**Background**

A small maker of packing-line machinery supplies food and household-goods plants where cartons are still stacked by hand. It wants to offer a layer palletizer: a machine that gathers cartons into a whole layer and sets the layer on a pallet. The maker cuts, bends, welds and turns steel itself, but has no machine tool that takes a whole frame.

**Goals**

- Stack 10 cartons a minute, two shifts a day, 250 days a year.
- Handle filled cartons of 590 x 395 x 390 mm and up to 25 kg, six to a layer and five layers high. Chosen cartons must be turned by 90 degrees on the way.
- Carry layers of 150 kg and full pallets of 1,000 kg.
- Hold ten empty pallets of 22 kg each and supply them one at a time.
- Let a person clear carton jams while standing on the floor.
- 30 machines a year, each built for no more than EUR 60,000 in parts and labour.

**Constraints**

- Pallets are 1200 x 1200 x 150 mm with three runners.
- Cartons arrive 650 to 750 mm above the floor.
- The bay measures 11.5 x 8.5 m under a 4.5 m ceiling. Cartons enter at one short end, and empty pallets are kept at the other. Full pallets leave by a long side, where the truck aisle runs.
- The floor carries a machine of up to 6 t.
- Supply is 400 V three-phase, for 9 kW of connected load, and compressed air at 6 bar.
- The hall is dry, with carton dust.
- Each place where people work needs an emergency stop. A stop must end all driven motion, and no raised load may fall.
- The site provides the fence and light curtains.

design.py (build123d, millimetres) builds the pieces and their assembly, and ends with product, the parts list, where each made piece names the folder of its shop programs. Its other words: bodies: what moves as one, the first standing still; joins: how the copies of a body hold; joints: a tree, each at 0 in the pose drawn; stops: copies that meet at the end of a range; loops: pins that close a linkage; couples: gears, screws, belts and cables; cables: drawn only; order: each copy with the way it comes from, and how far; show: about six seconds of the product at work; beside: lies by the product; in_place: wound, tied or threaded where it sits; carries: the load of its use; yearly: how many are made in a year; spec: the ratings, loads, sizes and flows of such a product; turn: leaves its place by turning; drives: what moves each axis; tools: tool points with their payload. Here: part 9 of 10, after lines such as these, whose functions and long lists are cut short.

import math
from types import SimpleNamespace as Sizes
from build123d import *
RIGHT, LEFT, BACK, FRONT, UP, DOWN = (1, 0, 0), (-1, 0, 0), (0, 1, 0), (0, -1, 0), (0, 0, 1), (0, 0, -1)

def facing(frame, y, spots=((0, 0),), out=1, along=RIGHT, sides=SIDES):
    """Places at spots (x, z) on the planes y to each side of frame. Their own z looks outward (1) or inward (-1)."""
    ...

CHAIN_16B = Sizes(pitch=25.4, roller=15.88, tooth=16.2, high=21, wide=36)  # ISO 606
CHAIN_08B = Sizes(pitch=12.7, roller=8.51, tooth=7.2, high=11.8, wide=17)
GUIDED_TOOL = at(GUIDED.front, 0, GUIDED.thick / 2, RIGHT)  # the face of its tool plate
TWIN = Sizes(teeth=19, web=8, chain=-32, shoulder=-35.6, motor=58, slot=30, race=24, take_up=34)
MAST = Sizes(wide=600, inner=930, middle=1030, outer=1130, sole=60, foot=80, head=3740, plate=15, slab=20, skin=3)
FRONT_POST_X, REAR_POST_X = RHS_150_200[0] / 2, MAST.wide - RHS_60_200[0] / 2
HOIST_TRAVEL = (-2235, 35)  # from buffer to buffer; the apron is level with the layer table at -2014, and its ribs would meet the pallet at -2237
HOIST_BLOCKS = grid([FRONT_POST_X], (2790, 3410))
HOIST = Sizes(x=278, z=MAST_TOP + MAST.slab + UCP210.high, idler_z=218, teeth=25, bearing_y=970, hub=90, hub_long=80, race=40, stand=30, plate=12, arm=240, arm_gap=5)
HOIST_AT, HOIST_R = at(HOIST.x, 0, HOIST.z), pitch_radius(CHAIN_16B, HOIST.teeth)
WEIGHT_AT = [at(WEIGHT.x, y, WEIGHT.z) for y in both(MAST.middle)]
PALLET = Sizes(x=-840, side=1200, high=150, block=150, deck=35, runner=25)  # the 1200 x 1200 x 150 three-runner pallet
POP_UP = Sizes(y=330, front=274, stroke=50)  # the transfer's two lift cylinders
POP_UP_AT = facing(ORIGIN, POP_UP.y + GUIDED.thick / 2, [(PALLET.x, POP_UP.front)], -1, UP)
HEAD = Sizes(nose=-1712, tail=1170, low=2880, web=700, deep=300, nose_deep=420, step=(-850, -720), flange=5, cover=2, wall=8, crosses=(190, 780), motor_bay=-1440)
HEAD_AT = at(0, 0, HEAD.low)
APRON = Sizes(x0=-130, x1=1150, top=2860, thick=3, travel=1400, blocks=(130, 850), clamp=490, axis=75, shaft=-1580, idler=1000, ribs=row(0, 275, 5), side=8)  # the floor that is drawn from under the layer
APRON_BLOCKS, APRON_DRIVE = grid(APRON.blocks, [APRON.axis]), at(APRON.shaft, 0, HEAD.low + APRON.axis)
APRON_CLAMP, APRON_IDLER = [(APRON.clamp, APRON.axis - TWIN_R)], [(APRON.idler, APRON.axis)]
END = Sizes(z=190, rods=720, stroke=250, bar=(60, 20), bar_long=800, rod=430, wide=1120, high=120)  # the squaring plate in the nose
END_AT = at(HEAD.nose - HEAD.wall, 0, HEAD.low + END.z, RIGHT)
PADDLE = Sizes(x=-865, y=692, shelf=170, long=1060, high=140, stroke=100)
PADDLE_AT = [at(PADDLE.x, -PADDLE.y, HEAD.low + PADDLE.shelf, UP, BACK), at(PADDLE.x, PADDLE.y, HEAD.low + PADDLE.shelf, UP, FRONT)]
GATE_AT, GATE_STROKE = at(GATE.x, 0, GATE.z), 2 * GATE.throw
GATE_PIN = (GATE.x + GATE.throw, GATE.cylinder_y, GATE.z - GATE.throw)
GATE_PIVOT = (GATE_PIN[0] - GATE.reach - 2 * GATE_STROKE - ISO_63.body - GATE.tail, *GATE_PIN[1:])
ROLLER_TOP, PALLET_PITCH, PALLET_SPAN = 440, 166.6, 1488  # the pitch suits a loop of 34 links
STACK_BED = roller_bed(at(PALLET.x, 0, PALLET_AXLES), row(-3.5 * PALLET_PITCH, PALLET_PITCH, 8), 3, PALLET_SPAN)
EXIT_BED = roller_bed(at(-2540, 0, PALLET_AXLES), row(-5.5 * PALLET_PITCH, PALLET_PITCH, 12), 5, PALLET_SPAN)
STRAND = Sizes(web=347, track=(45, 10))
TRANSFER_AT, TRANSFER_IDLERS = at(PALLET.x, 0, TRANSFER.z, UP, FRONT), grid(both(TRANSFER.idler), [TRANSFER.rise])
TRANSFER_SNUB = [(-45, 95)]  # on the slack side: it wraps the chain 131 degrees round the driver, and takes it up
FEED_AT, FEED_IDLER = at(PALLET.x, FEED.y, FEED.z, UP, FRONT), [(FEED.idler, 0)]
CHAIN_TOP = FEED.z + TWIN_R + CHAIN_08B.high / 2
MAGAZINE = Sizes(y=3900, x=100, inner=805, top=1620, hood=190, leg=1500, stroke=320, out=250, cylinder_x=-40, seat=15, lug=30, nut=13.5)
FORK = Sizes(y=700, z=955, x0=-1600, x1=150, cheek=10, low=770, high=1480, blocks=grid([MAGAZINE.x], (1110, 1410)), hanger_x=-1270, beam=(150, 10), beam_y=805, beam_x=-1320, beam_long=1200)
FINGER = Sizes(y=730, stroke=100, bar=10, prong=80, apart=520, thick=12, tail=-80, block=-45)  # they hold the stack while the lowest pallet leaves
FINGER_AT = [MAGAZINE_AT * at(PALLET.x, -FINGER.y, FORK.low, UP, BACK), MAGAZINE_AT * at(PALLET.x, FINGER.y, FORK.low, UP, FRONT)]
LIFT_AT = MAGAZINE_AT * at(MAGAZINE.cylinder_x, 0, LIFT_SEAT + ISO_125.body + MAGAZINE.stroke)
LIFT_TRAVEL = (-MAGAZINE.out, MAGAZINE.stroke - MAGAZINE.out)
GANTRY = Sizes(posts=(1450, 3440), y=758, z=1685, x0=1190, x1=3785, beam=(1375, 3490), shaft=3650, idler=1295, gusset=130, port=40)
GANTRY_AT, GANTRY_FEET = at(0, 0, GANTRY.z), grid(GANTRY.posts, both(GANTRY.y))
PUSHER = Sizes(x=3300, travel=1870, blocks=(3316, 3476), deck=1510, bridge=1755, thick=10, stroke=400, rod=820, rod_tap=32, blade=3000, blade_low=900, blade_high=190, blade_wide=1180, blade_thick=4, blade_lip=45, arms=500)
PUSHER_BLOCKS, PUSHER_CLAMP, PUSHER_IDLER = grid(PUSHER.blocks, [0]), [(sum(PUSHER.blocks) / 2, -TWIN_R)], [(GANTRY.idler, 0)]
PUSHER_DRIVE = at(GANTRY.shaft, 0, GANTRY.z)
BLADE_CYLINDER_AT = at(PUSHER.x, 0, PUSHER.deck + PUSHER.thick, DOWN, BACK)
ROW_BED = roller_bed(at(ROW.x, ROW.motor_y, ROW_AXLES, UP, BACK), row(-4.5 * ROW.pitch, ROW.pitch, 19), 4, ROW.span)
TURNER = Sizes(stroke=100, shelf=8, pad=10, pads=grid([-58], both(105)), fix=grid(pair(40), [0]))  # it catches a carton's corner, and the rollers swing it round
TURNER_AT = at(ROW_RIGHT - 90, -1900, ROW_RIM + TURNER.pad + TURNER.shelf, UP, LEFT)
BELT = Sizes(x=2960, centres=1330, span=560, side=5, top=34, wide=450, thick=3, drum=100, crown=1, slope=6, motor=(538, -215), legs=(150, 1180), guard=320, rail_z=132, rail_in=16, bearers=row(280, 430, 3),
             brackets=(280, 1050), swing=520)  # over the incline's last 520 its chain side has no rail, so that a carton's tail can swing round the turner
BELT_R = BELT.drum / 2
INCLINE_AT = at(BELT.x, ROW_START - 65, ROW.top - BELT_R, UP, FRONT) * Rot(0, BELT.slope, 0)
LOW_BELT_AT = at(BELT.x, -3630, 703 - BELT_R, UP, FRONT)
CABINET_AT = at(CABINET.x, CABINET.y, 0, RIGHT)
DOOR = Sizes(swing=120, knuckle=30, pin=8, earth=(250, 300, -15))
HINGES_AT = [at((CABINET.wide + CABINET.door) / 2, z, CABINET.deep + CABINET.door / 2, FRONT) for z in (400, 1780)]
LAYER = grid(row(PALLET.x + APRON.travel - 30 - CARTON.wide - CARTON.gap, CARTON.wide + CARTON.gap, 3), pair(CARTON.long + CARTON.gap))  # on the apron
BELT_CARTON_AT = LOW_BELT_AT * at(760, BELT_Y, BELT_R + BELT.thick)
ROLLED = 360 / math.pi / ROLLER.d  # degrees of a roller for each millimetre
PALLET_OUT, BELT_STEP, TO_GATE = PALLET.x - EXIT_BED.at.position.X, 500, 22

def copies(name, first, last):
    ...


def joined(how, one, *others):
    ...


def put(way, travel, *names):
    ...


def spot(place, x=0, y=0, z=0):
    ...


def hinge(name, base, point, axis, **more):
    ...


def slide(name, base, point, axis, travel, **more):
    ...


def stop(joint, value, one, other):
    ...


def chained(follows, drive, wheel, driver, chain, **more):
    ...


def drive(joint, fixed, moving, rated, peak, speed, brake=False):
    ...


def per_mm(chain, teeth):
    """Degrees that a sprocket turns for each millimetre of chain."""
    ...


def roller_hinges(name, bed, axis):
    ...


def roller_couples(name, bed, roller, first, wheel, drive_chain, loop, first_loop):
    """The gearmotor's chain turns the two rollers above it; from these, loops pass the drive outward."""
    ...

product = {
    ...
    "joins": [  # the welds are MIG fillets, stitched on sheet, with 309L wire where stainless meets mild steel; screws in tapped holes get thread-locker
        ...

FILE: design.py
        *joined("weld", "Short belt rail-1", "Rail bracket-1", "Rail bracket-3"),
        *joined("weld", "Belt rail-1", "Rail bracket-2", "Rail bracket-4"),
        *joined("weld", "Belt motor hanger-1", "Upper case rim-1", "Lower case rim-1", "Jack lug-8"),
        *joined("weld", "Belt motor hanger-2", "Upper case rim-2", "Lower case rim-2", "Jack lug-9"),
        *joined("snap", "Tail cap-1", "Tail side-1"),
        *joined("snap", "Tail cap-2", "Tail side-2"),
    ],
    "joints": [
        slide("hoist", "frame", (FRONT_POST_X, 0, HOIST_BLOCKS[0][1]), UP, HOIST_TRAVEL),
        hinge("hoist shaft", "frame", spot(HOIST_AT), BACK),
        hinge("near idler", "frame", (HOIST.x, -MAST.middle, HOIST.idler_z), BACK),
        hinge("far idler", "frame", (HOIST.x, MAST.middle, HOIST.idler_z), BACK),
        slide("near weight", "frame", spot(WEIGHT_AT[0]), DOWN, HOIST_TRAVEL),
        slide("far weight", "frame", spot(WEIGHT_AT[1]), DOWN, HOIST_TRAVEL),
        slide("apron", "hoist", (APRON.clamp, 0, HEAD.low + APRON.axis), LEFT, (0, APRON.travel)),
        hinge("apron shaft", "hoist", spot(APRON_DRIVE), BACK),
        *[hinge(f"apron idler {k}", "hoist", spot(place), BACK) for k, place in enumerate(facing(HEAD_AT, HEAD.web + TWIN.chain, APRON_IDLER), 1)],
        slide("end plate", "hoist", spot(END_AT), RIGHT, (0, END.stroke)),
        slide("near plate", "hoist", spot(PADDLE_AT[0] * GUIDED_TOOL), BACK, (0, PADDLE.stroke)),
        slide("far plate", "hoist", spot(PADDLE_AT[1] * GUIDED_TOOL), FRONT, (0, PADDLE.stroke)),
        hinge("gate", "hoist", spot(GATE_AT), BACK, range=[0, 90]),

        hinge("gate barrel", "hoist", GATE_PIVOT, BACK, range=[-1, 7]),
        slide("gate rod", "gate barrel", GATE_PIN, LEFT, (0, GATE_STROKE)),
        slide("transfer", "frame", spot(POP_UP_AT[0] * GUIDED_TOOL), UP, (0, POP_UP.stroke)),
        hinge("transfer shaft", "transfer", spot(TRANSFER_AT), RIGHT),
        *[hinge(f"transfer idler {k}", "transfer", spot(place), RIGHT) for k, place in enumerate(facing(TRANSFER_AT, STRAND.web + TWIN.chain, TRANSFER_IDLERS), 1)],
        *[hinge(f"transfer snub {k}", "transfer", spot(place), RIGHT) for k, place in enumerate(facing(TRANSFER_AT, STRAND.web + TWIN.chain, TRANSFER_SNUB), 1)],
        hinge("feed shaft", "frame", spot(FEED_AT), RIGHT),
        *[hinge(f"feed idler {k}", "frame", spot(place), RIGHT) for k, place in enumerate(facing(FEED_AT, STRAND.web + TWIN.chain, FEED_IDLER), 1)],
        *roller_hinges("stack", STACK_BED, FRONT),
        *roller_hinges("exit", EXIT_BED, FRONT),
        slide("dispenser lift", "frame", spot(LIFT_AT), UP, LIFT_TRAVEL),
        slide("near fingers", "dispenser lift", spot(FINGER_AT[0] * GUIDED_TOOL), BACK, (0, FINGER.stroke)),
        slide("far fingers", "dispenser lift", spot(FINGER_AT[1] * GUIDED_TOOL), FRONT, (0, FINGER.stroke)),
        slide("pusher", "frame", (PUSHER.x, 0, GANTRY.z), LEFT, (0, PUSHER.travel)),
        hinge("pusher shaft", "frame", spot(PUSHER_DRIVE), BACK),
        *[hinge(f"pusher idler {k}", "frame", spot(place), BACK) for k, place in enumerate(facing(GANTRY_AT, HEAD.web + TWIN.chain, PUSHER_IDLER), 1)],
        slide("blade lift", "pusher", spot(BLADE_CYLINDER_AT), UP, (0, PUSHER.stroke)),
        *roller_hinges("row", ROW_BED, LEFT),
        slide("turner", "frame", spot(TURNER_AT * GUIDED_TOOL), LEFT, (0, TURNER.stroke)),
        *[hinge(f"{belt} {part}", "frame", spot(place, x, 0, z), LEFT) for belt, place in (("incline", INCLINE_AT), ("low", LOW_BELT_AT))
          for part, (x, z) in (("drive", BELT.motor), ("head drum", (0, 0)), ("tail drum", (BELT.centres, 0)))],
        hinge("door", "frame", spot(CABINET_AT * HINGES_AT[0]), UP, range=[0, DOOR.swing]),
        slide("pallet", "frame", (PALLET.x, 0, ROLLER_TOP), LEFT, (0, PALLET_OUT), loose=True),
        slide("next pallet", "frame", (PALLET.x, MAGAZINE.y, CHAIN_TOP), FRONT, (0, MAGAZINE.y), loose=True, after={"pallet": PALLET_OUT, "dispenser lift": LIFT_TRAVEL[1]}),
        *[slide(f"layer {k}", "apron", (x, y, APRON.top), RIGHT, (-APRON.travel, 0), loose=True, after={f"layer {ahead}": -APRON.travel for ahead in range(1, k)}) for k, (x, y) in enumerate(LAYER, 1)],
        slide("carton", "frame", spot(BELT_CARTON_AT), BACK, (0, BELT_STEP), loose=True),
    ],
    "loops": [
        {"between": ["gate rod", "gate"], "at": list(GATE_PIN), "axis": list(BACK)},
    ],
    "stops": [
        stop("hoist", HOIST_TRAVEL[0], "Buffer anvil-1", "Buffer-2"), stop("hoist", HOIST_TRAVEL[1], "Buffer anvil-3", "Buffer-5"),
        stop("apron", 0, "Striker-2", "Rail stop-2"), stop("apron", APRON.travel, "Striker-1", "Rail stop-1"),
        stop("pusher", 0, "Striker-6", "Rail stop-6"), stop("pusher", PUSHER.travel, "Striker-5", "Rail stop-5"),
        *[stop("door", end, "Cabinet door-1", "Cabinet-1") for end in (0, DOOR.swing)],
    ],
    "couples": [
        chained("hoist shaft", "hoist", "Hoist sprocket-1", "Hoist chain clamp-3", "Hoist chain-1", ratio=per_mm(CHAIN_16B, HOIST.teeth)),
        chained("near idler", "hoist shaft", "Hoist idler-1", "Hoist sprocket-1", "Hoist chain-1", ratio=1),
        chained("far idler", "hoist shaft", "Hoist idler-2", "Hoist sprocket-2", "Hoist chain-2", ratio=1),
        chained("near weight", "near idler", "Hoist chain clamp-1", "Hoist idler-1", "Hoist chain-1", ratio=1 / per_mm(CHAIN_16B, HOIST.teeth)),
        chained("far weight", "far idler", "Hoist chain clamp-2", "Hoist idler-2", "Hoist chain-2", ratio=1 / per_mm(CHAIN_16B, HOIST.teeth)),
        chained("apron shaft", "apron", "Sprocket 08B-1", "Chain clamp-1", "Apron chain-1", ratio=per_mm(CHAIN_08B, TWIN.teeth)),
        chained("apron idler 1", "apron shaft", "Idler 08B-1", "Sprocket 08B-1", "Apron chain-1", ratio=1),
        chained("apron idler 2", "apron shaft", "Idler 08B-2", "Sprocket 08B-2", "Apron chain-2", ratio=1),
        *[chained(f"transfer idler {k + 1}", "transfer shaft", f"Idler 08B-{3 + k}", ("Sprocket 08B-3", "Sprocket 08B-4")[k // 2], f"Transfer chain-{k // 2 + 1}", ratio=1) for k in range(4)],
        chained("transfer snub 1", "transfer shaft", "Idler 08B-7", "Sprocket 08B-3", "Transfer chain-1", ratio=-1, crossed=True),
        chained("transfer snub 2", "transfer shaft", "Idler 08B-8", "Sprocket 08B-4", "Transfer chain-2", ratio=-1, crossed=True),
        chained("feed idler 1", "feed shaft", "Idler 08B-9", "Sprocket 08B-5", "Feed chain-1", ratio=1),
        chained("feed idler 2", "feed shaft", "Idler 08B-10", "Sprocket 08B-6", "Feed chain-2", ratio=1),
        *roller_couples("stack", STACK_BED, "Pallet roller", 1, "Sprocket 10B-1", "Pallet drive chain-1", "Pallet loop chain", 1),
        *roller_couples("exit", EXIT_BED, "Pallet roller", 9, "Sprocket 10B-2", "Pallet drive chain-2", "Pallet loop chain", 7),
        chained("pusher shaft", "pusher", "Sprocket 08B-7", "Chain clamp-3", "Pusher chain-1", ratio=per_mm(CHAIN_08B, TWIN.teeth)),
        chained("pusher idler 1", "pusher shaft", "Idler 08B-11", "Sprocket 08B-7", "Pusher chain-1", ratio=1),
        chained("pusher idler 2", "pusher shaft", "Idler 08B-12", "Sprocket 08B-8", "Pusher chain-2", ratio=1),
        *roller_couples("row", ROW_BED, "Row roller", 1, "Sprocket 10B-3", "Row drive chain-1", "Row loop chain", 1),
        chained("incline head drum", "incline drive", "Head drum-1", "Sprocket 10B-4", "Belt chain-1", ratio=1),
        chained("incline tail drum", "incline head drum", "Tail drum-1", "Head drum-1", "Incline belt-1", ratio=1),
        chained("low head drum", "low drive", "Head drum-2", "Sprocket 10B-5", "Belt chain-2", ratio=1),
        chained("low tail drum", "low head drum", "Tail drum-2", "Head drum-2", "Low belt-1", ratio=1),
    ],
    "drives": [
        drive("hoist", "Hoist gearmotor-1", "Hoist gearmotor output-1", 5500, 8200, 500, brake=True),  # 20 N m x 30 x 0.94 on a radius of 101
        drive("apron", "Brake gearmotor-1", "Brake gearmotor output-1", 1450, 2200, 465, brake=True),  # 5.1 N m x 12 x 0.92 on a radius of 38.6
        drive("gate", "Gate cylinder-1", "Gate cylinder rod-1", 269, 269, 120),
        drive("end plate", "End cylinder-1", "End cylinder rod-1", 330, 393, 200),  # at the regulator's 2 bar
        drive("near plate", "Guided cylinder-1", "Guided cylinder slide-1", 990, 1178, 200),
        drive("far plate", "Guided cylinder-2", "Guided cylinder slide-2", 990, 1178, 200),
        drive("transfer", "Pop up cylinder-1", "Pop up cylinder slide-1", 1980, 2356, 100),
        drive("transfer shaft", "Strand gearmotor-1", "Strand gearmotor output-1", 46, 70, 410),
        drive("feed shaft", "Strand gearmotor-2", "Strand gearmotor output-2", 46, 70, 410),
        drive("stack drive", "Bed gearmotor-1", "Bed gearmotor output-1", 98, 147, 400),  # 16 m/min
        drive("exit drive", "Bed gearmotor-2", "Bed gearmotor output-2", 98, 147, 400),
        drive("dispenser lift", "Lift cylinder-1", "Lift cylinder rod-1", 6880, 7363, 100),
        drive("near fingers", "Guided cylinder-3", "Guided cylinder slide-3", 990, 1178, 200),
        drive("far fingers", "Guided cylinder-4", "Guided cylinder slide-4", 990, 1178, 200),
        drive("pusher", "Brake gearmotor-2", "Brake gearmotor output-2", 1450, 2200, 465, brake=True),
        drive("blade lift", "Blade cylinder-1", "Blade cylinder rod-1", 990, 990, 400),
        drive("row drive", "Bed gearmotor-3", "Bed gearmotor output-3", 98, 147, 400),
        drive("turner", "Guided cylinder-5", "Guided cylinder slide-5", 990, 1178, 300),
        drive("incline drive", "Belt gearmotor-1", "Belt gearmotor output-1", 36, 54, 514),  # 28 m/min
        drive("low drive", "Belt gearmotor-2", "Belt gearmotor output-2", 36, 54, 514),
    ],
    "tools": [
        {"on": "Apron deck-1", "at": [(APRON.x0 + APRON.x1) / 2, 0, APRON.top], "payload_kg": 150},
        {"on": "Fork back-1", "at": [PALLET.x, MAGAZINE.y, FORK.z], "payload_kg": 220},  # ten pallets
    ],
    "show": [
        # The pallet is changed while the belts feed and the pusher clears the row former
        {"move": {"pallet": PALLET_OUT, "stack drive": PALLET_OUT * ROLLED, "exit drive": PALLET_OUT * ROLLED, "carton": BELT_STEP, "turner": TURNER.stroke,
                  "row drive": BELT_STEP * ROLLED, **{f"{name} drive": math.degrees(BELT_STEP / BELT_R) for name in ("low", "incline")}}, "seconds": 1.2},
        {"move": {"transfer": POP_UP.stroke, "turner": 0, "dispenser lift": LIFT_TRAVEL[1]}, "seconds": 0.3},
        {"move": {"next pallet": MAGAZINE.y, "pusher": PUSHER.travel, **{f"{name} shaft": MAGAZINE.y * per_mm(CHAIN_08B, TWIN.teeth) for name in ("feed", "transfer")}}, "seconds": 1.5},
        # The head comes down and the apron carries the layer over the pallet; the pusher returns with its blade lifted
        {"move": {"hoist": -1100, "blade lift": PUSHER.stroke, "dispenser lift": LIFT_TRAVEL[0]}, "seconds": 0.9},
        {"move": {"hoist": -2200, "apron": APRON.travel, "pusher": 0, "near fingers": FINGER.stroke, "far fingers": FINGER.stroke}, "seconds": 1.2},
        # Gate and plates square the layer, the apron is drawn from under it, and it is set down
        {"move": {"gate": 90, "end plate": 178, "near plate": 70, "far plate": 70, "blade lift": 0, "dispenser lift": 0}, "seconds": 0.6},
        {"move": {"apron": 0, "end plate": 178 + TO_GATE, **{f"layer {k + 1}": TO_GATE - APRON.travel for k in range(len(LAYER))}}, "seconds": 1.1},
        {"move": {"hoist": -2215, "gate": 0, "end plate": 0, "near plate": 0, "far plate": 0}, "seconds": 0.5},
    ],
    "order": [
        # Base
        {"group": "base", "steps": [
            put(UP, 110, *copies("Base rail", 1, 2)),
            put(UP, 250, "Base end beam-1"),
            put(UP, 250, *copies("Base cross beam", 1, 2)),
            put(UP, 250, "Base cross beam-3"),
            put(UP, 20, *copies("Conveyor seat", 1, 4)),
            put(RIGHT, 110, *copies("Lift cylinder mount", 1, 2)),
            put(RIGHT, 20, *copies("Base flange", 1, 2)),
            put(FRONT, 40, "Base rib-1"),
            put(BACK, 40, "Base rib-2"),
            put(LEFT, 10, *copies("Beam end cap", 1, 2)),
            put(DOWN, 30, *copies("Foot pad", 1, 4)),
            put(DOWN, 20, *copies("Lock nut M20", 1, 4)),
            put(DOWN, 110, *copies("Heavy foot", 1, 4)),
        ]},
        put(UP, 300, "@base"),
        # The near upright
        {"group": "near upright", "steps": [
            put(UP, 30, "Mast sole-1"),
            put(UP, 110, "Idler stand-1"),
            put(UP, 30, "Jack lug-1"),
            put(UP, 30, "Weight rest-1"),
            put(UP, 20, "Buffer pad-1"),
            put(UP, 110, "Nut plate-1"),
            put(UP, 250, "Front post-1"),
            put(UP, 110, "Rear post-1"),
            put(UP, 30, "Front post cap-1"),
            put(UP, 30, "Rear post cap-1"),
            put(FRONT, 10, "Mast skin-1"),
            put(BACK, 250, "Weight guide-1"),
            put(BACK, 20, "Ladder-1"),
            put(BACK, 20, "Ladder-2"),
            put(UP, 3500, "Weight guide-2"),
            put(BACK, 20, "Rail pad-1"),
            put(BACK, 110, "Buffer lug-1"),
            put(RIGHT, 50, *copies("Pin sleeve", 1, 3)),
            put(RIGHT, 20, "Station pad-2"),
            put(RIGHT, 110, "Mast tail-1"),
            put(RIGHT, 10, "Tail flange-1"),
            put(DOWN, 30, "Foot pad-5"),
            put(DOWN, 20, *copies("Lock nut M20", 5, 6)),
            put(DOWN, 110, *copies("Heavy foot", 5, 6)),
            put(UP, 50, "Buffer-2"),
            put(UP, 50, "Buffer-1"),
            put(BACK, 20, "Hoist rail bed-1"),
            put(BACK, 40, "Hoist rail-1"),
            put(BACK, 40, *copies("Cap screw M8x30", 1, 13)),
            put(UP, 900, "Block 35-1"),
            put(UP, 900, "Block 35-2"),
            put(BACK, 200, "Hoist idler-1", "Hoist idler ring-1"),
            put(BACK, 100, "Bolt M16x80-1"),
            put(FRONT, 30, "Washer M16-1"),
            put(FRONT, 25, "Nyloc nut M16-1"),
            put(UP, 60, "Lock nut M12-1"),
            put(UP, 80, "Bolt M12x65-1"),
            put(RIGHT, 70, "Chain switch-1"),
            put(RIGHT, 30, *copies("Cap screw M5x10", 1, 2)),
            put(UP, 220, "Parking pin-1"),
            put(LEFT, 10, "Cable hatch-1"),
            put(LEFT, 20, *copies("Button screw M5x8", 1, 2)),
            {"group": "near weight", "steps": [
                put(BACK, 60, "Weight slab-1"),
                put(FRONT, 70, *copies("Weight core", 1, 2)),
                put(FRONT, 60, "Weight slab-2"),
                put(UP, 110, "Weight lug-1"),
                put(RIGHT, 40, "Hoist chain clamp-1"),
                put(LEFT, 50, *copies("Bolt M10x30", 1, 4)),
                put(DOWN, 20, *copies("Weight shoe", 1, 2)),
                put(UP, 20, *copies("Weight shoe", 3, 4)),
                put(DOWN, 10, *copies("Shoe washer", 1, 4)),
                put(UP, 10, *copies("Shoe washer", 5, 8)),
                put(DOWN, 40, *copies("Button screw M8x25", 1, 4)),
                put(UP, 40, *copies("Button screw M8x25", 5, 8)),
            ]},
            put(UP, 3500, "@near weight"),
        ]},
        put(RIGHT, 300, "@near upright"),
        # The far upright
        {"group": "far upright", "steps": [
            put(UP, 30, "Mast sole-2"),
            put(UP, 110, "Idler stand-2"),
            put(UP, 30, "Jack lug-2"),
            put(UP, 30, "Weight rest-2"),
            put(UP, 20, "Buffer pad-2"),
            put(UP, 110, "Nut plate-2"),
            put(UP, 250, "Front post-2"),
            put(UP, 110, "Rear post-2"),
            put(UP, 30, "Front post cap-2"),
            put(UP, 30, "Rear post cap-2"),
            put(BACK, 10, "Mast skin-2"),
            put(FRONT, 250, "Weight guide-3"),
            put(FRONT, 20, "Ladder-3"),
            put(FRONT, 20, "Ladder-4"),
            put(UP, 3500, "Weight guide-4"),
            put(FRONT, 20, "Rail pad-2"),
            put(FRONT, 110, "Buffer lug-2"),
            put(RIGHT, 50, *copies("Pin sleeve", 4, 6)),
            put(RIGHT, 110, "Mast tail-2"),
            put(RIGHT, 10, "Tail flange-2"),
            put(DOWN, 30, "Foot pad-6"),
            put(LEFT, 70, "Conduit holder-1"),
            put(BACK, 20, "Box pad-1"),
            put(UP, 20, "Conduit bush-1"),
            put(BACK, 110, "Junction box-1"),
            put(BACK, 30, *copies("Cap screw M5x10", 3, 4)),
            put(BACK, 10, "Earth lug-1"),
            put(BACK, 20, "Bolt M6x10-1"),
            put(DOWN, 20, *copies("Lock nut M20", 7, 8)),
            put(DOWN, 110, *copies("Heavy foot", 7, 8)),
            put(UP, 50, "Buffer-4"),
            put(UP, 50, "Buffer-3"),
            put(FRONT, 20, "Hoist rail bed-2"),
            put(FRONT, 40, "Hoist rail-2"),
            put(FRONT, 40, *copies("Cap screw M8x30", 14, 26)),
            put(UP, 900, "Block 35-3"),
            put(UP, 900, "Block 35-4"),
            put(FRONT, 200, "Hoist idler-2", "Hoist idler ring-2"),
            put(FRONT, 100, "Bolt M16x80-2"),
            put(BACK, 30, "Washer M16-2"),
            put(BACK, 25, "Nyloc nut M16-2"),
            put(UP, 60, "Lock nut M12-2"),
            put(UP, 80, "Bolt M12x65-2"),
            put(RIGHT, 70, "Chain switch-2"),
            put(RIGHT, 30, *copies("Cap screw M5x10", 5, 6)),
            put(UP, 220, "Parking pin-2"),
            put(LEFT, 10, "Cable hatch-2"),
            put(FRONT, 20, *copies("Proximity switch", 3, 6)),
            put(FRONT, 30, *copies("Cap screw M5x10", 27, 34)),
            put(LEFT, 20, *copies("Button screw M5x8", 3, 4)),
            {"group": "far weight", "steps": [
                put(BACK, 60, "Weight slab-3"),
                put(FRONT, 70, *copies("Weight core", 3, 4)),
                put(FRONT, 60, "Weight slab-4"),
                put(UP, 110, "Weight lug-2"),
                put(RIGHT, 40, "Hoist chain clamp-2"),
                put(LEFT, 50, *copies("Bolt M10x30", 5, 8)),
                put(DOWN, 20, *copies("Weight shoe", 5, 6)),
                put(UP, 20, *copies("Weight shoe", 7, 8)),
                put(DOWN, 10, *copies("Shoe washer", 9, 12)),
                put(UP, 10, *copies("Shoe washer", 13, 16)),
                put(DOWN, 40, *copies("Button screw M8x25", 9, 12)),
                put(UP, 40, *copies("Button screw M8x25", 13, 16)),
            ]},
            put(UP, 3500, "@far weight"),
        ]},
        put(RIGHT, 300, "@far upright"),
        put(LEFT, 50, *copies("Bolt M12x35", 1, 8)),
        # Head: the welded frame
        {"group": "head", "steps": [
            put(UP, 110, *copies("Carriage beam", 1, 2)),
            put(UP, 110, *copies("Head web", 1, 2)),
            put(FRONT, 30, "Take up lug-1"),
            put(BACK, 30, "Take up lug-2"),
            put(BACK, 40, "Tapped boss-1"),
            put(LEFT, 20, "Nose wall-1"),
            put(FRONT, 110, "Cylinder shelf-1"),
            put(BACK, 110, "Cylinder shelf-2"),
            put(FRONT, 110, "Head bottom flange-1"),
            put(BACK, 110, "Head bottom flange-2"),
            put(FRONT, 110, "Head top flange-1"),
            put(BACK, 110, "Head top flange-2"),
            put(UP, 110, "Nose top-1"),
            put(UP, 110, "Short nose top-1"),
            put(FRONT, 20, *copies("Cover post", 1, 3)),
            put(BACK, 20, *copies("Cover post", 4, 6)),
            put(FRONT, 20, *copies("Cover strip", 1, 3)),
            put(BACK, 20, *copies("Cover strip", 4, 6)),
            put(UP, 90, *copies("Gate riser", 1, 2)),
            put(UP, 30, *copies("Gate bearing pad", 1, 2)),
            put(FRONT, 20, "Carriage cheek-1"),
            put(BACK, 20, "Carriage cheek-2"),
            put(DOWN, 30, *copies("Buffer anvil", 1, 2)),
            put(UP, 30, *copies("Buffer anvil", 3, 4)),
            put(BACK, 50, *copies("Limit flag", 1, 2)),
            put(FRONT, 10, "Tail side-1"),
            put(BACK, 10, "Tail side-2"),
            put(RIGHT, 10, *copies("Tail end", 1, 2)),
            put(FRONT, 110, "Chain arm-1"),
            put(BACK, 110, "Chain arm-2"),
            put(UP, 30, *copies("Jack lug", 3, 4)),
            put(BACK, 70, "Conduit holder-2"),
            put(LEFT, 40, *copies("Hoist chain clamp", 3, 4)),
            put(RIGHT, 30, *copies("Anchor block", 1, 2)),
            put(RIGHT, 60, *copies("Bolt M10x45", 1, 8)),
            put(UP, 20, *copies("Lock nut M12", 3, 4)),
            put(UP, 80, *copies("Bolt M12x65", 3, 4)),
            # Apron and its drive
            put(BACK, 20, "Apron rail bed-1"),
            put(BACK, 30, "Apron rail-1"),
            put(FRONT, 20, "Apron rail bed-2"),
            put(FRONT, 30, "Apron rail-2"),
            put(BACK, 40, *copies("Cap screw M6x25", 1, 10)),
            put(FRONT, 40, *copies("Cap screw M6x25", 11, 20)),
            put(RIGHT, 1100, "Block 25-1"),
            put(RIGHT, 1100, "Block 25-2"),
            put(RIGHT, 1100, "Block 25-3"),
            put(RIGHT, 1100, "Block 25-4"),
            put(BACK, 50, *copies("Rail stop", 1, 2)),
            put(FRONT, 50, *copies("Rail stop", 3, 4)),
            put(BACK, 60, *copies("Bolt M12x40", 1, 2)),
            put(FRONT, 60, *copies("Bolt M12x40", 3, 4)),
            {"group": "apron shaft", "steps": [
                put(UP, 50, "Wide shaft tube-1"),
                put(FRONT, 100, "Short stub-1"),
                put(BACK, 100, "Long stub-1"),
                put(RIGHT, 10, *copies("Key 8", 1, 2)),
                put(FRONT, 210, "Sprocket 08B-1"),
                put(BACK, 280, "Sprocket 08B-2"),
                put(LEFT, 20, *copies("Set screw M6x10", 1, 2)),
            ]},
            put(DOWN, 200, "@apron shaft"),
            put(FRONT, 170, "Flange bearing-1", "Flange bearing ring-1"),
            put(BACK, 240, "Flange bearing-2", "Flange bearing ring-2"),
            put(FRONT, 30, *copies("Washer M12", 1, 2)),
            put(BACK, 30, *copies("Washer M12", 3, 4)),
            put(FRONT, 30, *copies("Nyloc nut M12", 1, 2)),
            put(BACK, 30, *copies("Nyloc nut M12", 3, 4)),
            put(LEFT, 20, *copies("Set screw M6x6", 1, 2)),
            put(RIGHT, 10, "Long key 8-1"),
            {"group": "apron gearmotor", "steps": [
                put(BACK, 110, "Brake gearmotor-1", "Brake gearmotor output-1"),
                put(FRONT, 20, "Motor bracket-1"),
                put(FRONT, 40, "Torque bush-1"),
                put(FRONT, 40, *copies("Bolt M8x20", 1, 4)),
            ]},
            put(BACK, 200, "@apron gearmotor"),
            put(BACK, 70, "Bolt M16x55-1"),
            put(LEFT, 20, "Set screw M6x6-3"),
            put(FRONT, 20, *copies("Proximity switch", 1, 2)),
            put(FRONT, 30, *copies("Cap screw M5x12", 1, 4)),
            {"group": "apron", "steps": [
                put(UP, 10, "Apron deck-1"),
                put(DOWN, 40, *copies("Apron rib", 1, 5)),
                put(FRONT, 20, "Apron side-1"),
                put(BACK, 20, "Apron side-2"),
                put(FRONT, 20, *copies("Striker", 1, 2)),
                put(BACK, 20, *copies("Striker", 3, 4)),
            ]},
            {"put": ["@apron"], "path": [[0, 0, 500]]},
            {"put": ["Chain clamp-1"], "path": [[0, -17, 0], [0, 0, -200]]},
            {"put": ["Chain clamp-2"], "path": [[-100, 0, 0], [0, 17, 0], [0, 0, -200]]},
            put(BACK, 30, *copies("Cap screw M6x16", 1, 12)),
            put(FRONT, 30, *copies("Cap screw M6x16", 13, 24)),
            put(UP, 100, *copies("Chain guide", 1, 2)),
            put(BACK, 30, *copies("Cap screw M5x12", 5, 9)),
            put(FRONT, 30, *copies("Cap screw M5x12", 10, 14)),
            put(BACK, 20, "Idler 08B-1", "Idler 08B ring-1"),
            put(FRONT, 20, "Idler 08B-2", "Idler 08B ring-2"),
            put(BACK, 100, "Bolt M12x90-1"),
            put(FRONT, 100, "Bolt M12x90-2"),
            put(FRONT, 60, "Take up block-1"),
            put(BACK, 60, "Take up block-2"),
            put(RIGHT, 130, *copies("Cap screw M10x40", 1, 2)),
            put(FRONT, 30, "Washer M12-5"),
            put(BACK, 30, "Washer M12-6"),
            put(FRONT, 30, "Nyloc nut M12-5"),
            put(BACK, 30, "Nyloc nut M12-6"),
            {"put": [*copies("Apron chain", 1, 2)], "in_place": "threaded"},
            # Squaring plates
            put(LEFT, 110, "End cylinder-1", "End cylinder rod-1"),
            put(RIGHT, 40, *copies("Cap screw M8x20", 1, 4)),
            put(LEFT, 110, *copies("Linear bush", 1, 2)),
            put(LEFT, 30, *copies("Cap screw M5x16", 1, 8)),
            put(RIGHT, 40, "Rod nut M16-1"),
            {"group": "end plate", "steps": [
                put(RIGHT, 30, "Yoke-1"),
                put(RIGHT, 10, "End plate-1"),
            ]},
            put(RIGHT, 100, "@end plate"),
            put(LEFT, 220, *copies("End guide rod", 1, 2)),
            put(FRONT, 200, "Guided cylinder-1", "Guided cylinder slide-1"),
            put(BACK, 200, "Guided cylinder-2", "Guided cylinder slide-2"),
            put(DOWN, 40, *copies("Bolt M8x20", 5, 12)),
            put(BACK, 20, "Side plate-1"),
            put(FRONT, 20, "Side plate-2"),
            put(BACK, 30, *copies("Sunk screw M8x20", 1, 2)),
            put(FRONT, 30, *copies("Sunk screw M8x20", 3, 4)),
            # Covers, valves and sensors
            put(UP, 70, "Handle-1"),
            put(UP, 30, *copies("Button screw M6x16", 1, 2)),
            put(DOWN, 20, *copies("Nyloc nut M6", 1, 2)),
            put(FRONT, 10, "Near cover-1"),
            put(BACK, 10, "Far cover-1"),
            put(FRONT, 30, *copies("Button screw M8x12", 1, 6)),
            put(BACK, 30, *copies("Button screw M8x12", 7, 12)),
            put(FRONT, 30, *copies("Button screw M6x10", 1, 6)),
            put(BACK, 30, *copies("Button screw M6x10", 7, 12)),
            put(FRONT, 20, "Grommet-1"),
            put(FRONT, 20, "Tail cap-1"),
            put(BACK, 20, "Tail cap-2"),
            put(FRONT, 20, "Lead grommet-1"),
            put(UP, 20, "Conduit bush-2"),
            put(LEFT, 20, *copies("Tube plug 50", 1, 2)),
            put(RIGHT, 20, *copies("Tube plug 50", 3, 4)),
            put(UP, 110, "Valve island-1"),
            put(UP, 110, "Junction box-2"),
            put(UP, 30, *copies("Cap screw M5x10", 9, 12)),
            put(DOWN, 60, *copies("Stack photocell", 1, 2)),
            put(DOWN, 30, *copies("Cap screw M5x10", 13, 16)),
            put(UP, 100, "Pressure regulator-1"),
            put(UP, 30, *copies("Cap screw M5x10", 7, 8)),
            put(FRONT, 60, "Photocell-1"),
            put(FRONT, 30, *copies("Cap screw M5x10", 17, 18)),
            # Gate
            {"group": "gate", "steps": [
                put(UP, 30, "Gate shaft-1"),
                put(BACK, 1300, *copies("Gate arm", 1, 3)),
                put(DOWN, 20, "Gate flap-1"),
                put(FRONT, 100, "Gate stub-1"),
                put(BACK, 100, "Gate stub-2"),
                put(FRONT, 200, "Gate bearing-1", "Gate bearing ring-1"),
                put(BACK, 200, "Gate bearing-2", "Gate bearing ring-2"),
                put(LEFT, 20, "Set screw M6x6-4"),
                put(RIGHT, 20, "Set screw M6x6-5"),
                put(UP, 20, "Key 10-1"),
                {"group": "gate lever", "steps": [
                    put(FRONT, 30, "Gate lever-1"),
                    put(FRONT, 100, "Gate hub-1"),
                ]},
                put(FRONT, 100, "@gate lever"),
                put(LEFT, 20, "Set screw M6x10-3"),
            ]},
            put(UP, 300, "@gate"),
            put(UP, 10, *copies("Washer M12", 7, 10)),
            put(UP, 50, *copies("Bolt M12x40", 5, 8)),
            {"group": "gate bracket", "steps": [
                put(FRONT, 20, "Gate bracket-1"),
                put(FRONT, 30, "Clevis boss-1"),
                put(FRONT, 80, "Clevis cheek-1"),
            ]},
            {"put": ["@gate bracket"], "path": [[0, -8, 0], [-200, 0, 0]]},
            put(FRONT, 40, *copies("Bolt M8x20", 13, 14)),
            {"put": ["Gate cylinder-1", "Gate cylinder rod-1"], "path": [[0, 0, -50], [0, -100, 0]]},
            put(FRONT, 90, "Pivot screw-1"),
            put(FRONT, 60, "Eye screw-1"),
        ]},
        put(UP, 1200, "@head"),
        put(BACK, 90, *copies("Cap screw M8x20", 5, 12)),
        put(FRONT, 90, *copies("Cap screw M8x20", 13, 20)),
        # Top beam and hoist drive
        {"group": "top beam", "steps": [
            put(UP, 110, *copies("Top beam", 1, 2)),
            put(FRONT, 10, *copies("Beam end cap", 3, 4)),
            put(BACK, 10, *copies("Beam end cap", 5, 6)),
            put(DOWN, 10, "Soffit-1"),
            put(UP, 30, *copies("Bearing deck", 1, 2)),
            put(UP, 20, "Torque lug-1"),
            put(DOWN, 20, *copies("Buffer pad", 3, 4)),
            put(DOWN, 50, *copies("Buffer", 5, 6)),
            put(LEFT, 10, "Beam hatch-1"),
            put(LEFT, 20, *copies("Button screw M5x8", 5, 6)),
        ]},
        put(UP, 400, "@top beam"),
        put(UP, 60, *copies("Bolt M16x40", 1, 8)),
        {"group": "hoist shaft", "steps": [
            put(UP, 80, "Hoist tube-1"),
            put(FRONT, 170, "Hoist short stub-1"),
            put(BACK, 170, "Hoist long stub-1"),
            put(FRONT, 400, "Hoist bearing-1", "Hoist bearing ring-1"),
            put(BACK, 500, "Hoist bearing-2", "Hoist bearing ring-2"),
            put(LEFT, 20, "Set screw M6x8-1"),
            put(RIGHT, 20, "Set screw M6x8-2"),
            put(RIGHT, 20, *copies("Key 14", 1, 2)),
            put(FRONT, 300, "Hoist sprocket-1"),
            put(BACK, 400, "Hoist sprocket-2"),
            put(LEFT, 30, *copies("Set screw M6x20", 1, 2)),
            put(RIGHT, 20, "Long key 14-1"),
        ]},
        put(UP, 300, "@hoist shaft"),
        put(UP, 10, *copies("Washer M16", 3, 6)),
        put(UP, 70, *copies("Bolt M16x45", 1, 4)),
        {"group": "hoist gearmotor", "steps": [
            put(BACK, 200, "Hoist gearmotor-1", "Hoist gearmotor output-1"),
            put(FRONT, 20, "Hoist motor plate-1"),
            put(FRONT, 40, "Torque bush-2"),
            put(FRONT, 50, *copies("Bolt M12x35", 9, 12)),
        ]},
        put(BACK, 250, "@hoist gearmotor"),
        put(BACK, 70, "Bolt M16x55-2"),
        put(LEFT, 20, "Set screw M6x8-3"),
        {"put": [*copies("Hoist chain", 1, 2)], "in_place": "threaded"},
        put(BACK, 120, "Pin keeper-1"),
        put(FRONT, 120, "Pin keeper-2"),
        {"put": ["Pin keeper-3"], "path": [[0, 100, 0], [0, 0, -700]]},
        {"put": ["Pin keeper-4"], "path": [[0, -100, 0], [0, 0, -700]]},
        put(BACK, 180, *copies("Cap screw M5x10", 19, 20), *copies("Cap screw M5x10", 23, 24)),
        put(FRONT, 180, *copies("Cap screw M5x10", 21, 22), *copies("Cap screw M5x10", 25, 26)),
        {"group": "hood", "steps": [
            put(UP, 110, "Hood-1"),
            put(UP, 110, "Hood-2"),
            put(FRONT, 10, "Hood end-1"),
        ]},
        put(UP, 300, "@hood"),
        put(LEFT, 20, *copies("Button screw M5x8", 7, 10)),
        put(RIGHT, 20, *copies("Button screw M5x8", 11, 14)),
        # Chain transfer
        put(UP, 200, *copies("Pop up cylinder", 1, 2), *copies("Pop up cylinder slide", 1, 2)),
        put(FRONT, 40, *copies("Bolt M8x25", 1, 4)),
        put(BACK, 40, *copies("Bolt M8x25", 5, 8)),
        {"group": "transfer", "steps": [
            put(UP, 20, *copies("Transfer tie", 1, 2)),
            put(LEFT, 20, "Transfer web-1"),
            put(RIGHT, 20, "Transfer web-2"),
            put(LEFT, 30, "Take up lug-3"),
            put(RIGHT, 30, "Take up lug-4"),
            put(RIGHT, 40, "Tapped boss-2"),
            put(UP, 30, *copies("Transfer track", 1, 2)),
            put(FRONT, 40, *copies("Pallet stop", 1, 2)),
            put(UP, 30, *copies("Wear strip", 1, 2)),
            put(UP, 30, *copies("Strip sleeve", 1, 4)),
            put(UP, 30, *copies("Cap screw M6x20", 1, 4)),
            put(RIGHT, 60, *copies("Bolt M12x40", 9, 10)),
            put(LEFT, 60, *copies("Bolt M12x40", 11, 12)),
            {"group": "transfer shaft", "steps": [
                put(UP, 50, "Narrow shaft tube-1"),
                put(LEFT, 100, "Short stub-2"),
                put(RIGHT, 100, "Long stub-2"),
                put(FRONT, 10, *copies("Key 8", 3, 4)),
                put(LEFT, 210, "Sprocket 08B-3"),
                put(RIGHT, 280, "Sprocket 08B-4"),
                put(BACK, 20, *copies("Set screw M6x10", 4, 5)),
            ]},
            put(DOWN, 200, "@transfer shaft"),
            put(LEFT, 170, "Flange bearing-3", "Flange bearing ring-3"),
            put(RIGHT, 240, "Flange bearing-4", "Flange bearing ring-4"),
            put(LEFT, 30, *copies("Washer M12", 11, 12)),
            put(RIGHT, 30, *copies("Washer M12", 13, 14)),
            put(LEFT, 30, *copies("Nyloc nut M12", 7, 8)),
            put(RIGHT, 30, *copies("Nyloc nut M12", 9, 10)),
            put(BACK, 20, *copies("Set screw M6x6", 6, 7)),
            put(FRONT, 10, "Long key 8-2"),
            {"group": "transfer gearmotor", "steps": [
                put(RIGHT, 110, "Strand gearmotor-1", "Strand gearmotor output-1"),
                put(LEFT, 20, "Motor bracket-2"),
                put(LEFT, 40, "Torque bush-3"),
                put(LEFT, 40, *copies("Bolt M8x20", 15, 18)),
            ]},
            put(RIGHT, 200, "@transfer gearmotor"),
            put(RIGHT, 70, "Bolt M16x55-3"),
            put(BACK, 20, "Set screw M6x6-8"),
            put(RIGHT, 20, *copies("Idler 08B", 3, 4), *copies("Idler 08B ring", 3, 4)),
            put(LEFT, 20, *copies("Idler 08B", 5, 6), *copies("Idler 08B ring", 5, 6)),
            put(RIGHT, 80, *copies("Bolt M12x65", 5, 6)),
            put(LEFT, 80, *copies("Bolt M12x65", 7, 8)),
            put(LEFT, 30, *copies("Washer M12", 15, 16)),
            put(RIGHT, 30, *copies("Washer M12", 17, 18)),
            put(LEFT, 30, *copies("Nyloc nut M12", 11, 12)),
            put(RIGHT, 30, *copies("Nyloc nut M12", 13, 14)),
            put(RIGHT, 70, "Idler 08B-7", "Idler 08B ring-7"),
            put(LEFT, 70, "Idler 08B-8", "Idler 08B ring-8"),
            put(RIGHT, 100, "Bolt M12x90-3"),
            put(LEFT, 100, "Bolt M12x90-4"),
            put(LEFT, 60, "Take up block-3"),
            put(RIGHT, 60, "Take up block-4"),
            put(FRONT, 60, *copies("Cap screw M10x40", 3, 4)),
            put(LEFT, 30, "Washer M12-19"),
            put(RIGHT, 30, "Washer M12-20"),
            put(LEFT, 30, "Nyloc nut M12-15"),
            put(RIGHT, 30, "Nyloc nut M12-16"),
            {"put": [*copies("Transfer chain", 1, 2)], "in_place": "threaded"},
        ]},
        put(UP, 600, "@transfer"),
        put(UP, 40, *copies("Bolt M8x25", 9, 12)),
        # Stacking conveyor
        {"group": "stacking conveyor", "steps": [
            put(UP, 90, *copies("Pallet bed cross", 1, 2)),
            put(FRONT, 90, "Stack side-1"),
            put(BACK, 90, "Stack side-2"),
            put(FRONT, 10, *copies("Cross cap", 1, 2)),
            put(BACK, 10, *copies("Cross cap", 3, 4)),
            put(DOWN, 110, "Drive hanger-1"),
            put(BACK, 40, "Jack lug-5"),
            put(DOWN, 20, *copies("Bed shoe", 1, 4)),
            put(BACK, 80, "Bed gearmotor-1", "Bed gearmotor output-1"),
            put(FRONT, 40, *copies("Bolt M8x20", 19, 22)),
            put(UP, 20, "Lock nut M12-5"),
            put(UP, 80, "Bolt M12x65-9"),
            put(FRONT, 60, "Sprocket 10B-1"),
            put(LEFT, 20, "Set screw M6x10-6"),
            put(RIGHT, 3000, "Pallet roller-1", "Pallet roller axle-1"),
            put(RIGHT, 3000, "Pallet roller-2", "Pallet roller axle-2"),
            put(RIGHT, 3000, "Pallet roller-3", "Pallet roller axle-3"),
            put(RIGHT, 3000, "Pallet roller-4", "Pallet roller axle-4"),
            put(RIGHT, 3000, "Pallet roller-5", "Pallet roller axle-5"),
            put(RIGHT, 3000, "Pallet roller-6", "Pallet roller axle-6"),
            put(RIGHT, 3000, "Pallet roller-7", "Pallet roller axle-7"),
            put(RIGHT, 3000, "Pallet roller-8", "Pallet roller axle-8"),
            put(FRONT, 40, *copies("Bolt M12x25", 1, 8)),
            put(BACK, 40, *copies("Bolt M12x25", 9, 16)),
            {"put": ["Pallet drive chain-1"], "in_place": "threaded"},
            {"put": [*copies("Pallet loop chain", 1, 6)], "in_place": "threaded"},
            put(FRONT, 100, "Drive guard-1"),
            put(LEFT, 20, *copies("Button screw M5x8", 15, 16)),
            put(RIGHT, 20, *copies("Button screw M5x8", 17, 18)),
            put(FRONT, 20, "Photocell mount-1"),
            put(FRONT, 30, *copies("Button screw M6x16", 3, 4)),
            put(BACK, 60, "Photocell-2"),
            put(BACK, 30, *copies("Cap screw M5x12", 15, 16)),
        ]},
        {"put": ["@stacking conveyor"], "path": [[0, 0, 5], [0, -130, 0], [0, 0, 600]]},
        put(UP, 40, *copies("Bolt M12x25", 17, 24)),
        # Exit conveyor
        {"group": "exit conveyor", "steps": [
            put(UP, 90, *copies("Pallet bed cross", 3, 4)),
            put(FRONT, 90, "Exit side-1"),
            put(BACK, 90, "Exit side-2"),
            put(FRONT, 10, *copies("Cross cap", 5, 6)),
            put(BACK, 10, *copies("Cross cap", 7, 8)),
            put(UP, 90, "Exit stop-1"),
            put(DOWN, 20, "Nip bar-1"),
            put(UP, 50, "Stop post-1"),
            put(DOWN, 110, "Drive hanger-2"),
            put(BACK, 40, "Jack lug-6"),
            put(DOWN, 110, *copies("Short leg", 1, 4)),
            put(DOWN, 30, *copies("Foot plate", 1, 4)),
            put(DOWN, 20, *copies("Lock nut M16", 1, 4)),
            put(DOWN, 110, *copies("Foot", 1, 4)),
            put(FRONT, 20, "Tube plug 80-1"),
            put(BACK, 20, "Tube plug 80-2"),
            put(BACK, 80, "Bed gearmotor-2", "Bed gearmotor output-2"),
            put(FRONT, 40, *copies("Bolt M8x20", 23, 26)),
            put(UP, 20, "Lock nut M12-6"),
            put(UP, 80, "Bolt M12x65-10"),
            put(FRONT, 60, "Sprocket 10B-2"),
            put(LEFT, 20, "Set screw M6x10-7"),
            put(RIGHT, 3000, "Pallet roller-9", "Pallet roller axle-9"),
            put(RIGHT, 3000, "Pallet roller-10", "Pallet roller axle-10"),
            put(RIGHT, 3000, "Pallet roller-11", "Pallet roller axle-11"),
            put(RIGHT, 3000, "Pallet roller-12", "Pallet roller axle-12"),
            put(RIGHT, 3000, "Pallet roller-13", "Pallet roller axle-13"),
            put(RIGHT, 3000, "Pallet roller-14", "Pallet roller axle-14"),
            put(RIGHT, 3000, "Pallet roller-15", "Pallet roller axle-15"),
            put(RIGHT, 3000, "Pallet roller-16", "Pallet roller axle-16"),
            put(RIGHT, 3000, "Pallet roller-17", "Pallet roller axle-17"),
            put(RIGHT, 3000, "Pallet roller-18", "Pallet roller axle-18"),
            put(RIGHT, 3000, "Pallet roller-19", "Pallet roller axle-19"),
            put(RIGHT, 3000, "Pallet roller-20", "Pallet roller axle-20"),
            put(FRONT, 40, *copies("Bolt M12x25", 25, 36)),
            put(BACK, 40, *copies("Bolt M12x25", 37, 48)),
            {"put": ["Pallet drive chain-2"], "in_place": "threaded"},
            {"put": [*copies("Pallet loop chain", 7, 16)], "in_place": "threaded"},
            put(FRONT, 100, "Drive guard-2"),
            put(LEFT, 20, *copies("Button screw M5x8", 19, 20)),
            put(RIGHT, 20, *copies("Button screw M5x8", 21, 22)),
            put(FRONT, 20, "Photocell mount-2"),
            put(FRONT, 30, *copies("Button screw M6x16", 5, 6)),
            put(BACK, 60, "Photocell-3"),
            put(BACK, 30, *copies("Cap screw M5x12", 17, 18)),
        ]},
        put(UP, 600, "@exit conveyor"),
        # Pallet dispenser
        {"group": "dispenser", "steps": [
            put(UP, 110, *copies("Magazine cross", 1, 2)),
            put(FRONT, 110, "Magazine post-1"),
            put(BACK, 110, "Magazine post-2"),
            put(LEFT, 110, *copies("Magazine leg", 1, 2)),
            put(UP, 30, "Lift seat-1"),
            put(BACK, 20, "Station pad-3"),
            put(DOWN, 30, *copies("Magazine sole", 1, 2)),
            put(DOWN, 30, *copies("Foot plate", 5, 6)),
            put(DOWN, 20, *copies("Lock nut M16", 5, 8)),
            put(DOWN, 110, *copies("Foot", 5, 8)),
            put(LEFT, 20, *copies("Tube plug 100", 1, 2)),
            put(BACK, 20, "Lift rail bed-1"),
            put(BACK, 30, "Lift rail-1"),
            put(FRONT, 20, "Lift rail bed-2"),
            put(FRONT, 30, "Lift rail-2"),
            put(BACK, 40, *copies("Cap screw M6x25", 21, 32)),
            put(FRONT, 40, *copies("Cap screw M6x25", 33, 44)),
            {"put": [*copies("Block 25", 5, 6)], "path": [[0, 0, 470], [-300, 0, 0]]},
            {"put": [*copies("Block 25", 7, 8)], "path": [[0, 0, 170], [-300, 0, 0]]},
            put(UP, 110, "Lift cylinder-1", "Lift cylinder rod-1"),
            put(DOWN, 50, *copies("Bolt M12x30", 1, 4)),
            put(UP, 60, "Rod nut M27-1"),
            {"group": "fork", "steps": [
                put(UP, 110, "Fork back-1"),
                put(FRONT, 110, "Fork arm-1"),
                put(BACK, 110, "Fork arm-2"),
                put(LEFT, 10, *copies("Fork arm cap", 1, 2)),
                put(RIGHT, 10, *copies("Fork arm cap", 3, 4)),
                put(FRONT, 20, "Fork cheek-1"),
                put(BACK, 20, "Fork cheek-2"),
                put(FRONT, 20, "Finger hanger-1"),
                put(BACK, 20, "Finger hanger-2"),
                put(DOWN, 30, *copies("Finger rail pad", 1, 4)),
                put(DOWN, 20, *copies("Finger beam", 1, 2)),
                put(DOWN, 110, *copies("Pallet lead", 1, 2)),
                put(RIGHT, 110, "Lift lug-1"),
                put(RIGHT, 90, *copies("Lug gusset", 1, 2)),
                put(UP, 70, *copies("Guide packer", 1, 2)),
                put(LEFT, 110, *copies("Corner guide", 1, 2)),
                put(UP, 110, *copies("Guide flare", 1, 4)),
                put(BACK, 250, *copies("Finger rail", 1, 2)),
                put(FRONT, 250, *copies("Finger rail", 3, 4)),
                put(DOWN, 120, *copies("Cap screw M6x25", 45, 60)),
                put(FRONT, 200, "Guided cylinder-3", "Guided cylinder slide-3"),
                put(BACK, 200, "Guided cylinder-4", "Guided cylinder slide-4"),
                put(DOWN, 40, *copies("Bolt M8x25", 13, 20)),
                {"group": "near fingers", "steps": [
                    put(BACK, 20, "Finger bar-1"),
                    put(UP, 30, *copies("Finger", 1, 2)),
                    put(UP, 50, *copies("Block 25", 9, 10)),
                    put(DOWN, 30, *copies("Cap screw M6x20", 5, 12)),
                ]},
                put(BACK, 250, "@near fingers"),
                put(BACK, 40, *copies("Bolt M8x20", 27, 28)),
                {"group": "far fingers", "steps": [
                    put(FRONT, 20, "Finger bar-2"),
                    put(UP, 30, *copies("Finger", 3, 4)),
                    put(UP, 50, *copies("Block 25", 11, 12)),
                    put(DOWN, 30, *copies("Cap screw M6x20", 13, 20)),
                ]},
                put(FRONT, 250, "@far fingers"),
                put(FRONT, 40, *copies("Bolt M8x20", 29, 30)),
            ]},
            {"put": ["@fork"], "path": [[0, 0, 40], [-800, 0, 0]]},
            put(BACK, 30, *copies("Cap screw M6x16", 25, 32)),
            put(FRONT, 30, *copies("Cap screw M6x16", 33, 40)),
            {"group": "magazine hood", "steps": [
                put(UP, 110, "Magazine hood-1"),
                put(UP, 110, "Magazine hood-2"),
                put(LEFT, 10, "Magazine hood front-1"),
                put(FRONT, 10, "Magazine hood end-1"),
                put(BACK, 10, "Magazine hood end-2"),
            ]},
            put(UP, 300, "@magazine hood"),
            put(LEFT, 20, *copies("Button screw M6x10", 13, 14)),
            put(RIGHT, 20, *copies("Button screw M6x10", 15, 16)),
            {"group": "air cabinet", "steps": [
                put(BACK, 110, "Air cabinet-1"),
                put(UP, 10, "Air cabinet top-1"),
                put(BACK, 20, "Valve pad-1"),
                put(BACK, 110, "Valve island-2"),
                put(BACK, 30, *copies("Cap screw M5x10", 35, 36)),
                put(FRONT, 50, "Air gauge-1"),
                put(BACK, 20, "Nut M10-1"),
            ]},
            put(RIGHT, 200, "@air cabinet"),
            put(RIGHT, 20, *copies("Button screw M6x10", 17, 18)),
        ]},
        put(UP, 600, "@dispenser"),
        # Pallet feed chains
        {"group": "pallet feed", "steps": [
            put(UP, 90, *copies("Feed cross", 1, 3)),
            put(UP, 110, *copies("Feed head web", 1, 2)),
            put(RIGHT, 40, "Tapped boss-3"),
            put(UP, 110, *copies("Feed tail web", 1, 2)),
            put(LEFT, 30, "Take up lug-5"),
            put(RIGHT, 30, "Take up lug-6"),
            put(UP, 30, *copies("Feed track", 1, 2)),
            put(UP, 100, *copies("Feed guide post", 1, 2)),
            put(UP, 50, "Feed guide-1"),
            put(UP, 100, *copies("Feed guide post", 3, 4)),
            put(UP, 50, "Outer feed guide-1"),
            put(UP, 20, "Feed flare-1"),
            put(UP, 20, *copies("Eye pad", 1, 2)),
            put(DOWN, 110, *copies("Feed leg", 1, 6)),
            put(DOWN, 30, *copies("Foot plate", 7, 12)),
            put(DOWN, 20, *copies("Lock nut M16", 9, 14)),
            put(DOWN, 110, *copies("Foot", 9, 14)),
            put(LEFT, 20, *copies("Tube plug 80", 3, 5)),
            put(RIGHT, 20, *copies("Tube plug 80", 6, 8)),
            put(BACK, 20, "Tube plug 40-1"),
            put(FRONT, 20, "Tube plug 40-2"),
            put(BACK, 20, "Tube plug 40-3"),
            put(FRONT, 20, "Tube plug 40-4"),
            put(UP, 30, *copies("Wear strip", 3, 10)),
            put(UP, 30, *copies("Strip sleeve", 5, 20)),
            put(UP, 30, *copies("Cap screw M6x20", 21, 36)),
            put(UP, 60, *copies("Photocell", 4, 5)),
            put(UP, 30, *copies("Cap screw M5x10", 37, 40)),
            put(RIGHT, 60, *copies("Bolt M12x40", 13, 14)),
            put(LEFT, 60, *copies("Bolt M12x40", 15, 16)),
            {"group": "feed shaft", "steps": [
                put(UP, 50, "Narrow shaft tube-2"),
                put(LEFT, 100, "Short stub-3"),
                put(RIGHT, 100, "Long stub-3"),
                put(FRONT, 10, *copies("Key 8", 5, 6)),
                put(LEFT, 210, "Sprocket 08B-5"),
                put(RIGHT, 280, "Sprocket 08B-6"),
                put(BACK, 20, *copies("Set screw M6x10", 8, 9)),
            ]},
            put(DOWN, 200, "@feed shaft"),
            put(LEFT, 170, "Flange bearing-5", "Flange bearing ring-5"),
            put(RIGHT, 240, "Flange bearing-6", "Flange bearing ring-6"),
            put(LEFT, 30, *copies("Washer M12", 21, 22)),
            put(RIGHT, 30, *copies("Washer M12", 23, 24)),
            put(LEFT, 30, *copies("Nyloc nut M12", 17, 18)),
            put(RIGHT, 30, *copies("Nyloc nut M12", 19, 20)),
            put(BACK, 20, *copies("Set screw M6x6", 9, 10)),
            put(FRONT, 10, "Long key 8-3"),
            {"group": "feed gearmotor", "steps": [
                put(RIGHT, 110, "Strand gearmotor-2", "Strand gearmotor output-2"),
                put(LEFT, 20, "Motor bracket-3"),
                put(LEFT, 40, "Torque bush-4"),
                put(LEFT, 40, *copies("Bolt M8x20", 31, 34)),
            ]},
            put(RIGHT, 200, "@feed gearmotor"),
            put(RIGHT, 70, "Bolt M16x55-4"),
            put(BACK, 20, "Set screw M6x6-11"),

            put(RIGHT, 20, "Idler 08B-9", "Idler 08B ring-9"),
            put(LEFT, 20, "Idler 08B-10", "Idler 08B ring-10"),
            put(RIGHT, 100, "Bolt M12x90-5"),
            put(LEFT, 100, "Bolt M12x90-6"),
            put(LEFT, 60, "Take up block-5"),
            put(RIGHT, 60, "Take up block-6"),
            put(FRONT, 60, *copies("Cap screw M10x40", 5, 6)),
            put(LEFT, 30, "Washer M12-25"),
            put(RIGHT, 30, "Washer M12-26"),
            put(LEFT, 30, "Nyloc nut M12-21"),
            put(RIGHT, 30, "Nyloc nut M12-22"),
            {"put": [*copies("Feed chain", 1, 2)], "in_place": "threaded"},
        ]},
        {"put": ["@pallet feed"], "path": [[0, 0, 5], [-2000, 0, 0]]},
        # Pusher frame and layer table
        {"group": "pusher frame", "steps": [
            put(UP, 110, *copies("Gantry post", 1, 4)),
            put(FRONT, 110, "Gantry sill-1"),
            put(BACK, 110, "Gantry sill-2"),
            put(LEFT, 90, *copies("Gantry tie", 1, 2)),
            put(LEFT, 30, *copies("Tie beam", 1, 2)),
            put(LEFT, 20, *copies("Tie flange", 1, 2)),
            put(UP, 40, *copies("Tapped boss", 4, 5)),
            put(UP, 110, *copies("Table leg", 1, 2)),
            put(UP, 90, *copies("Table beam", 1, 2)),
            put(UP, 90, *copies("Gantry tie", 3, 5)),
            put(LEFT, 110, *copies("Table horn", 1, 3)),
            put(UP, 10, "Layer table-1"),
            put(UP, 70, *copies("Table guide", 1, 2)),
            put(UP, 110, *copies("Gantry beam", 1, 2)),
            put(FRONT, 20, "Gusset-1"),
            put(BACK, 20, "Gusset-2"),
            put(FRONT, 20, "Gusset-3"),
            put(BACK, 20, "Gusset-4"),
            put(BACK, 20, "Gantry web-1"),
            put(FRONT, 20, "Gantry web-2"),
            put(FRONT, 30, "Take up lug-7"),
            put(BACK, 30, "Take up lug-8"),
            put(BACK, 40, "Tapped boss-6"),
            put(LEFT, 60, "Gantry end beam-1"),
            put(RIGHT, 60, "Gantry back beam-1"),
            put(BACK, 80, "Conduit tray-1"),
            put(UP, 110, "Air unit stand-1"),
            put(BACK, 20, "Valve pad-2"),
            put(RIGHT, 20, "Station pad-1"),
            put(BACK, 20, "Eye pad-4"),
            put(DOWN, 30, *copies("Post sole", 1, 4)),
            put(DOWN, 20, *copies("Lock nut M16", 15, 18)),
            put(DOWN, 110, *copies("Foot", 15, 18)),
            put(LEFT, 12, *copies("Tube plug 100x150", 1, 2)),
            put(RIGHT, 12, *copies("Tube plug 100x150", 3, 4)),
            put(FRONT, 20, "Tube plug 50x100-1"),
            put(BACK, 20, "Tube plug 50x100-2"),
            put(RIGHT, 20, *copies("Tube plug 80", 9, 10)),
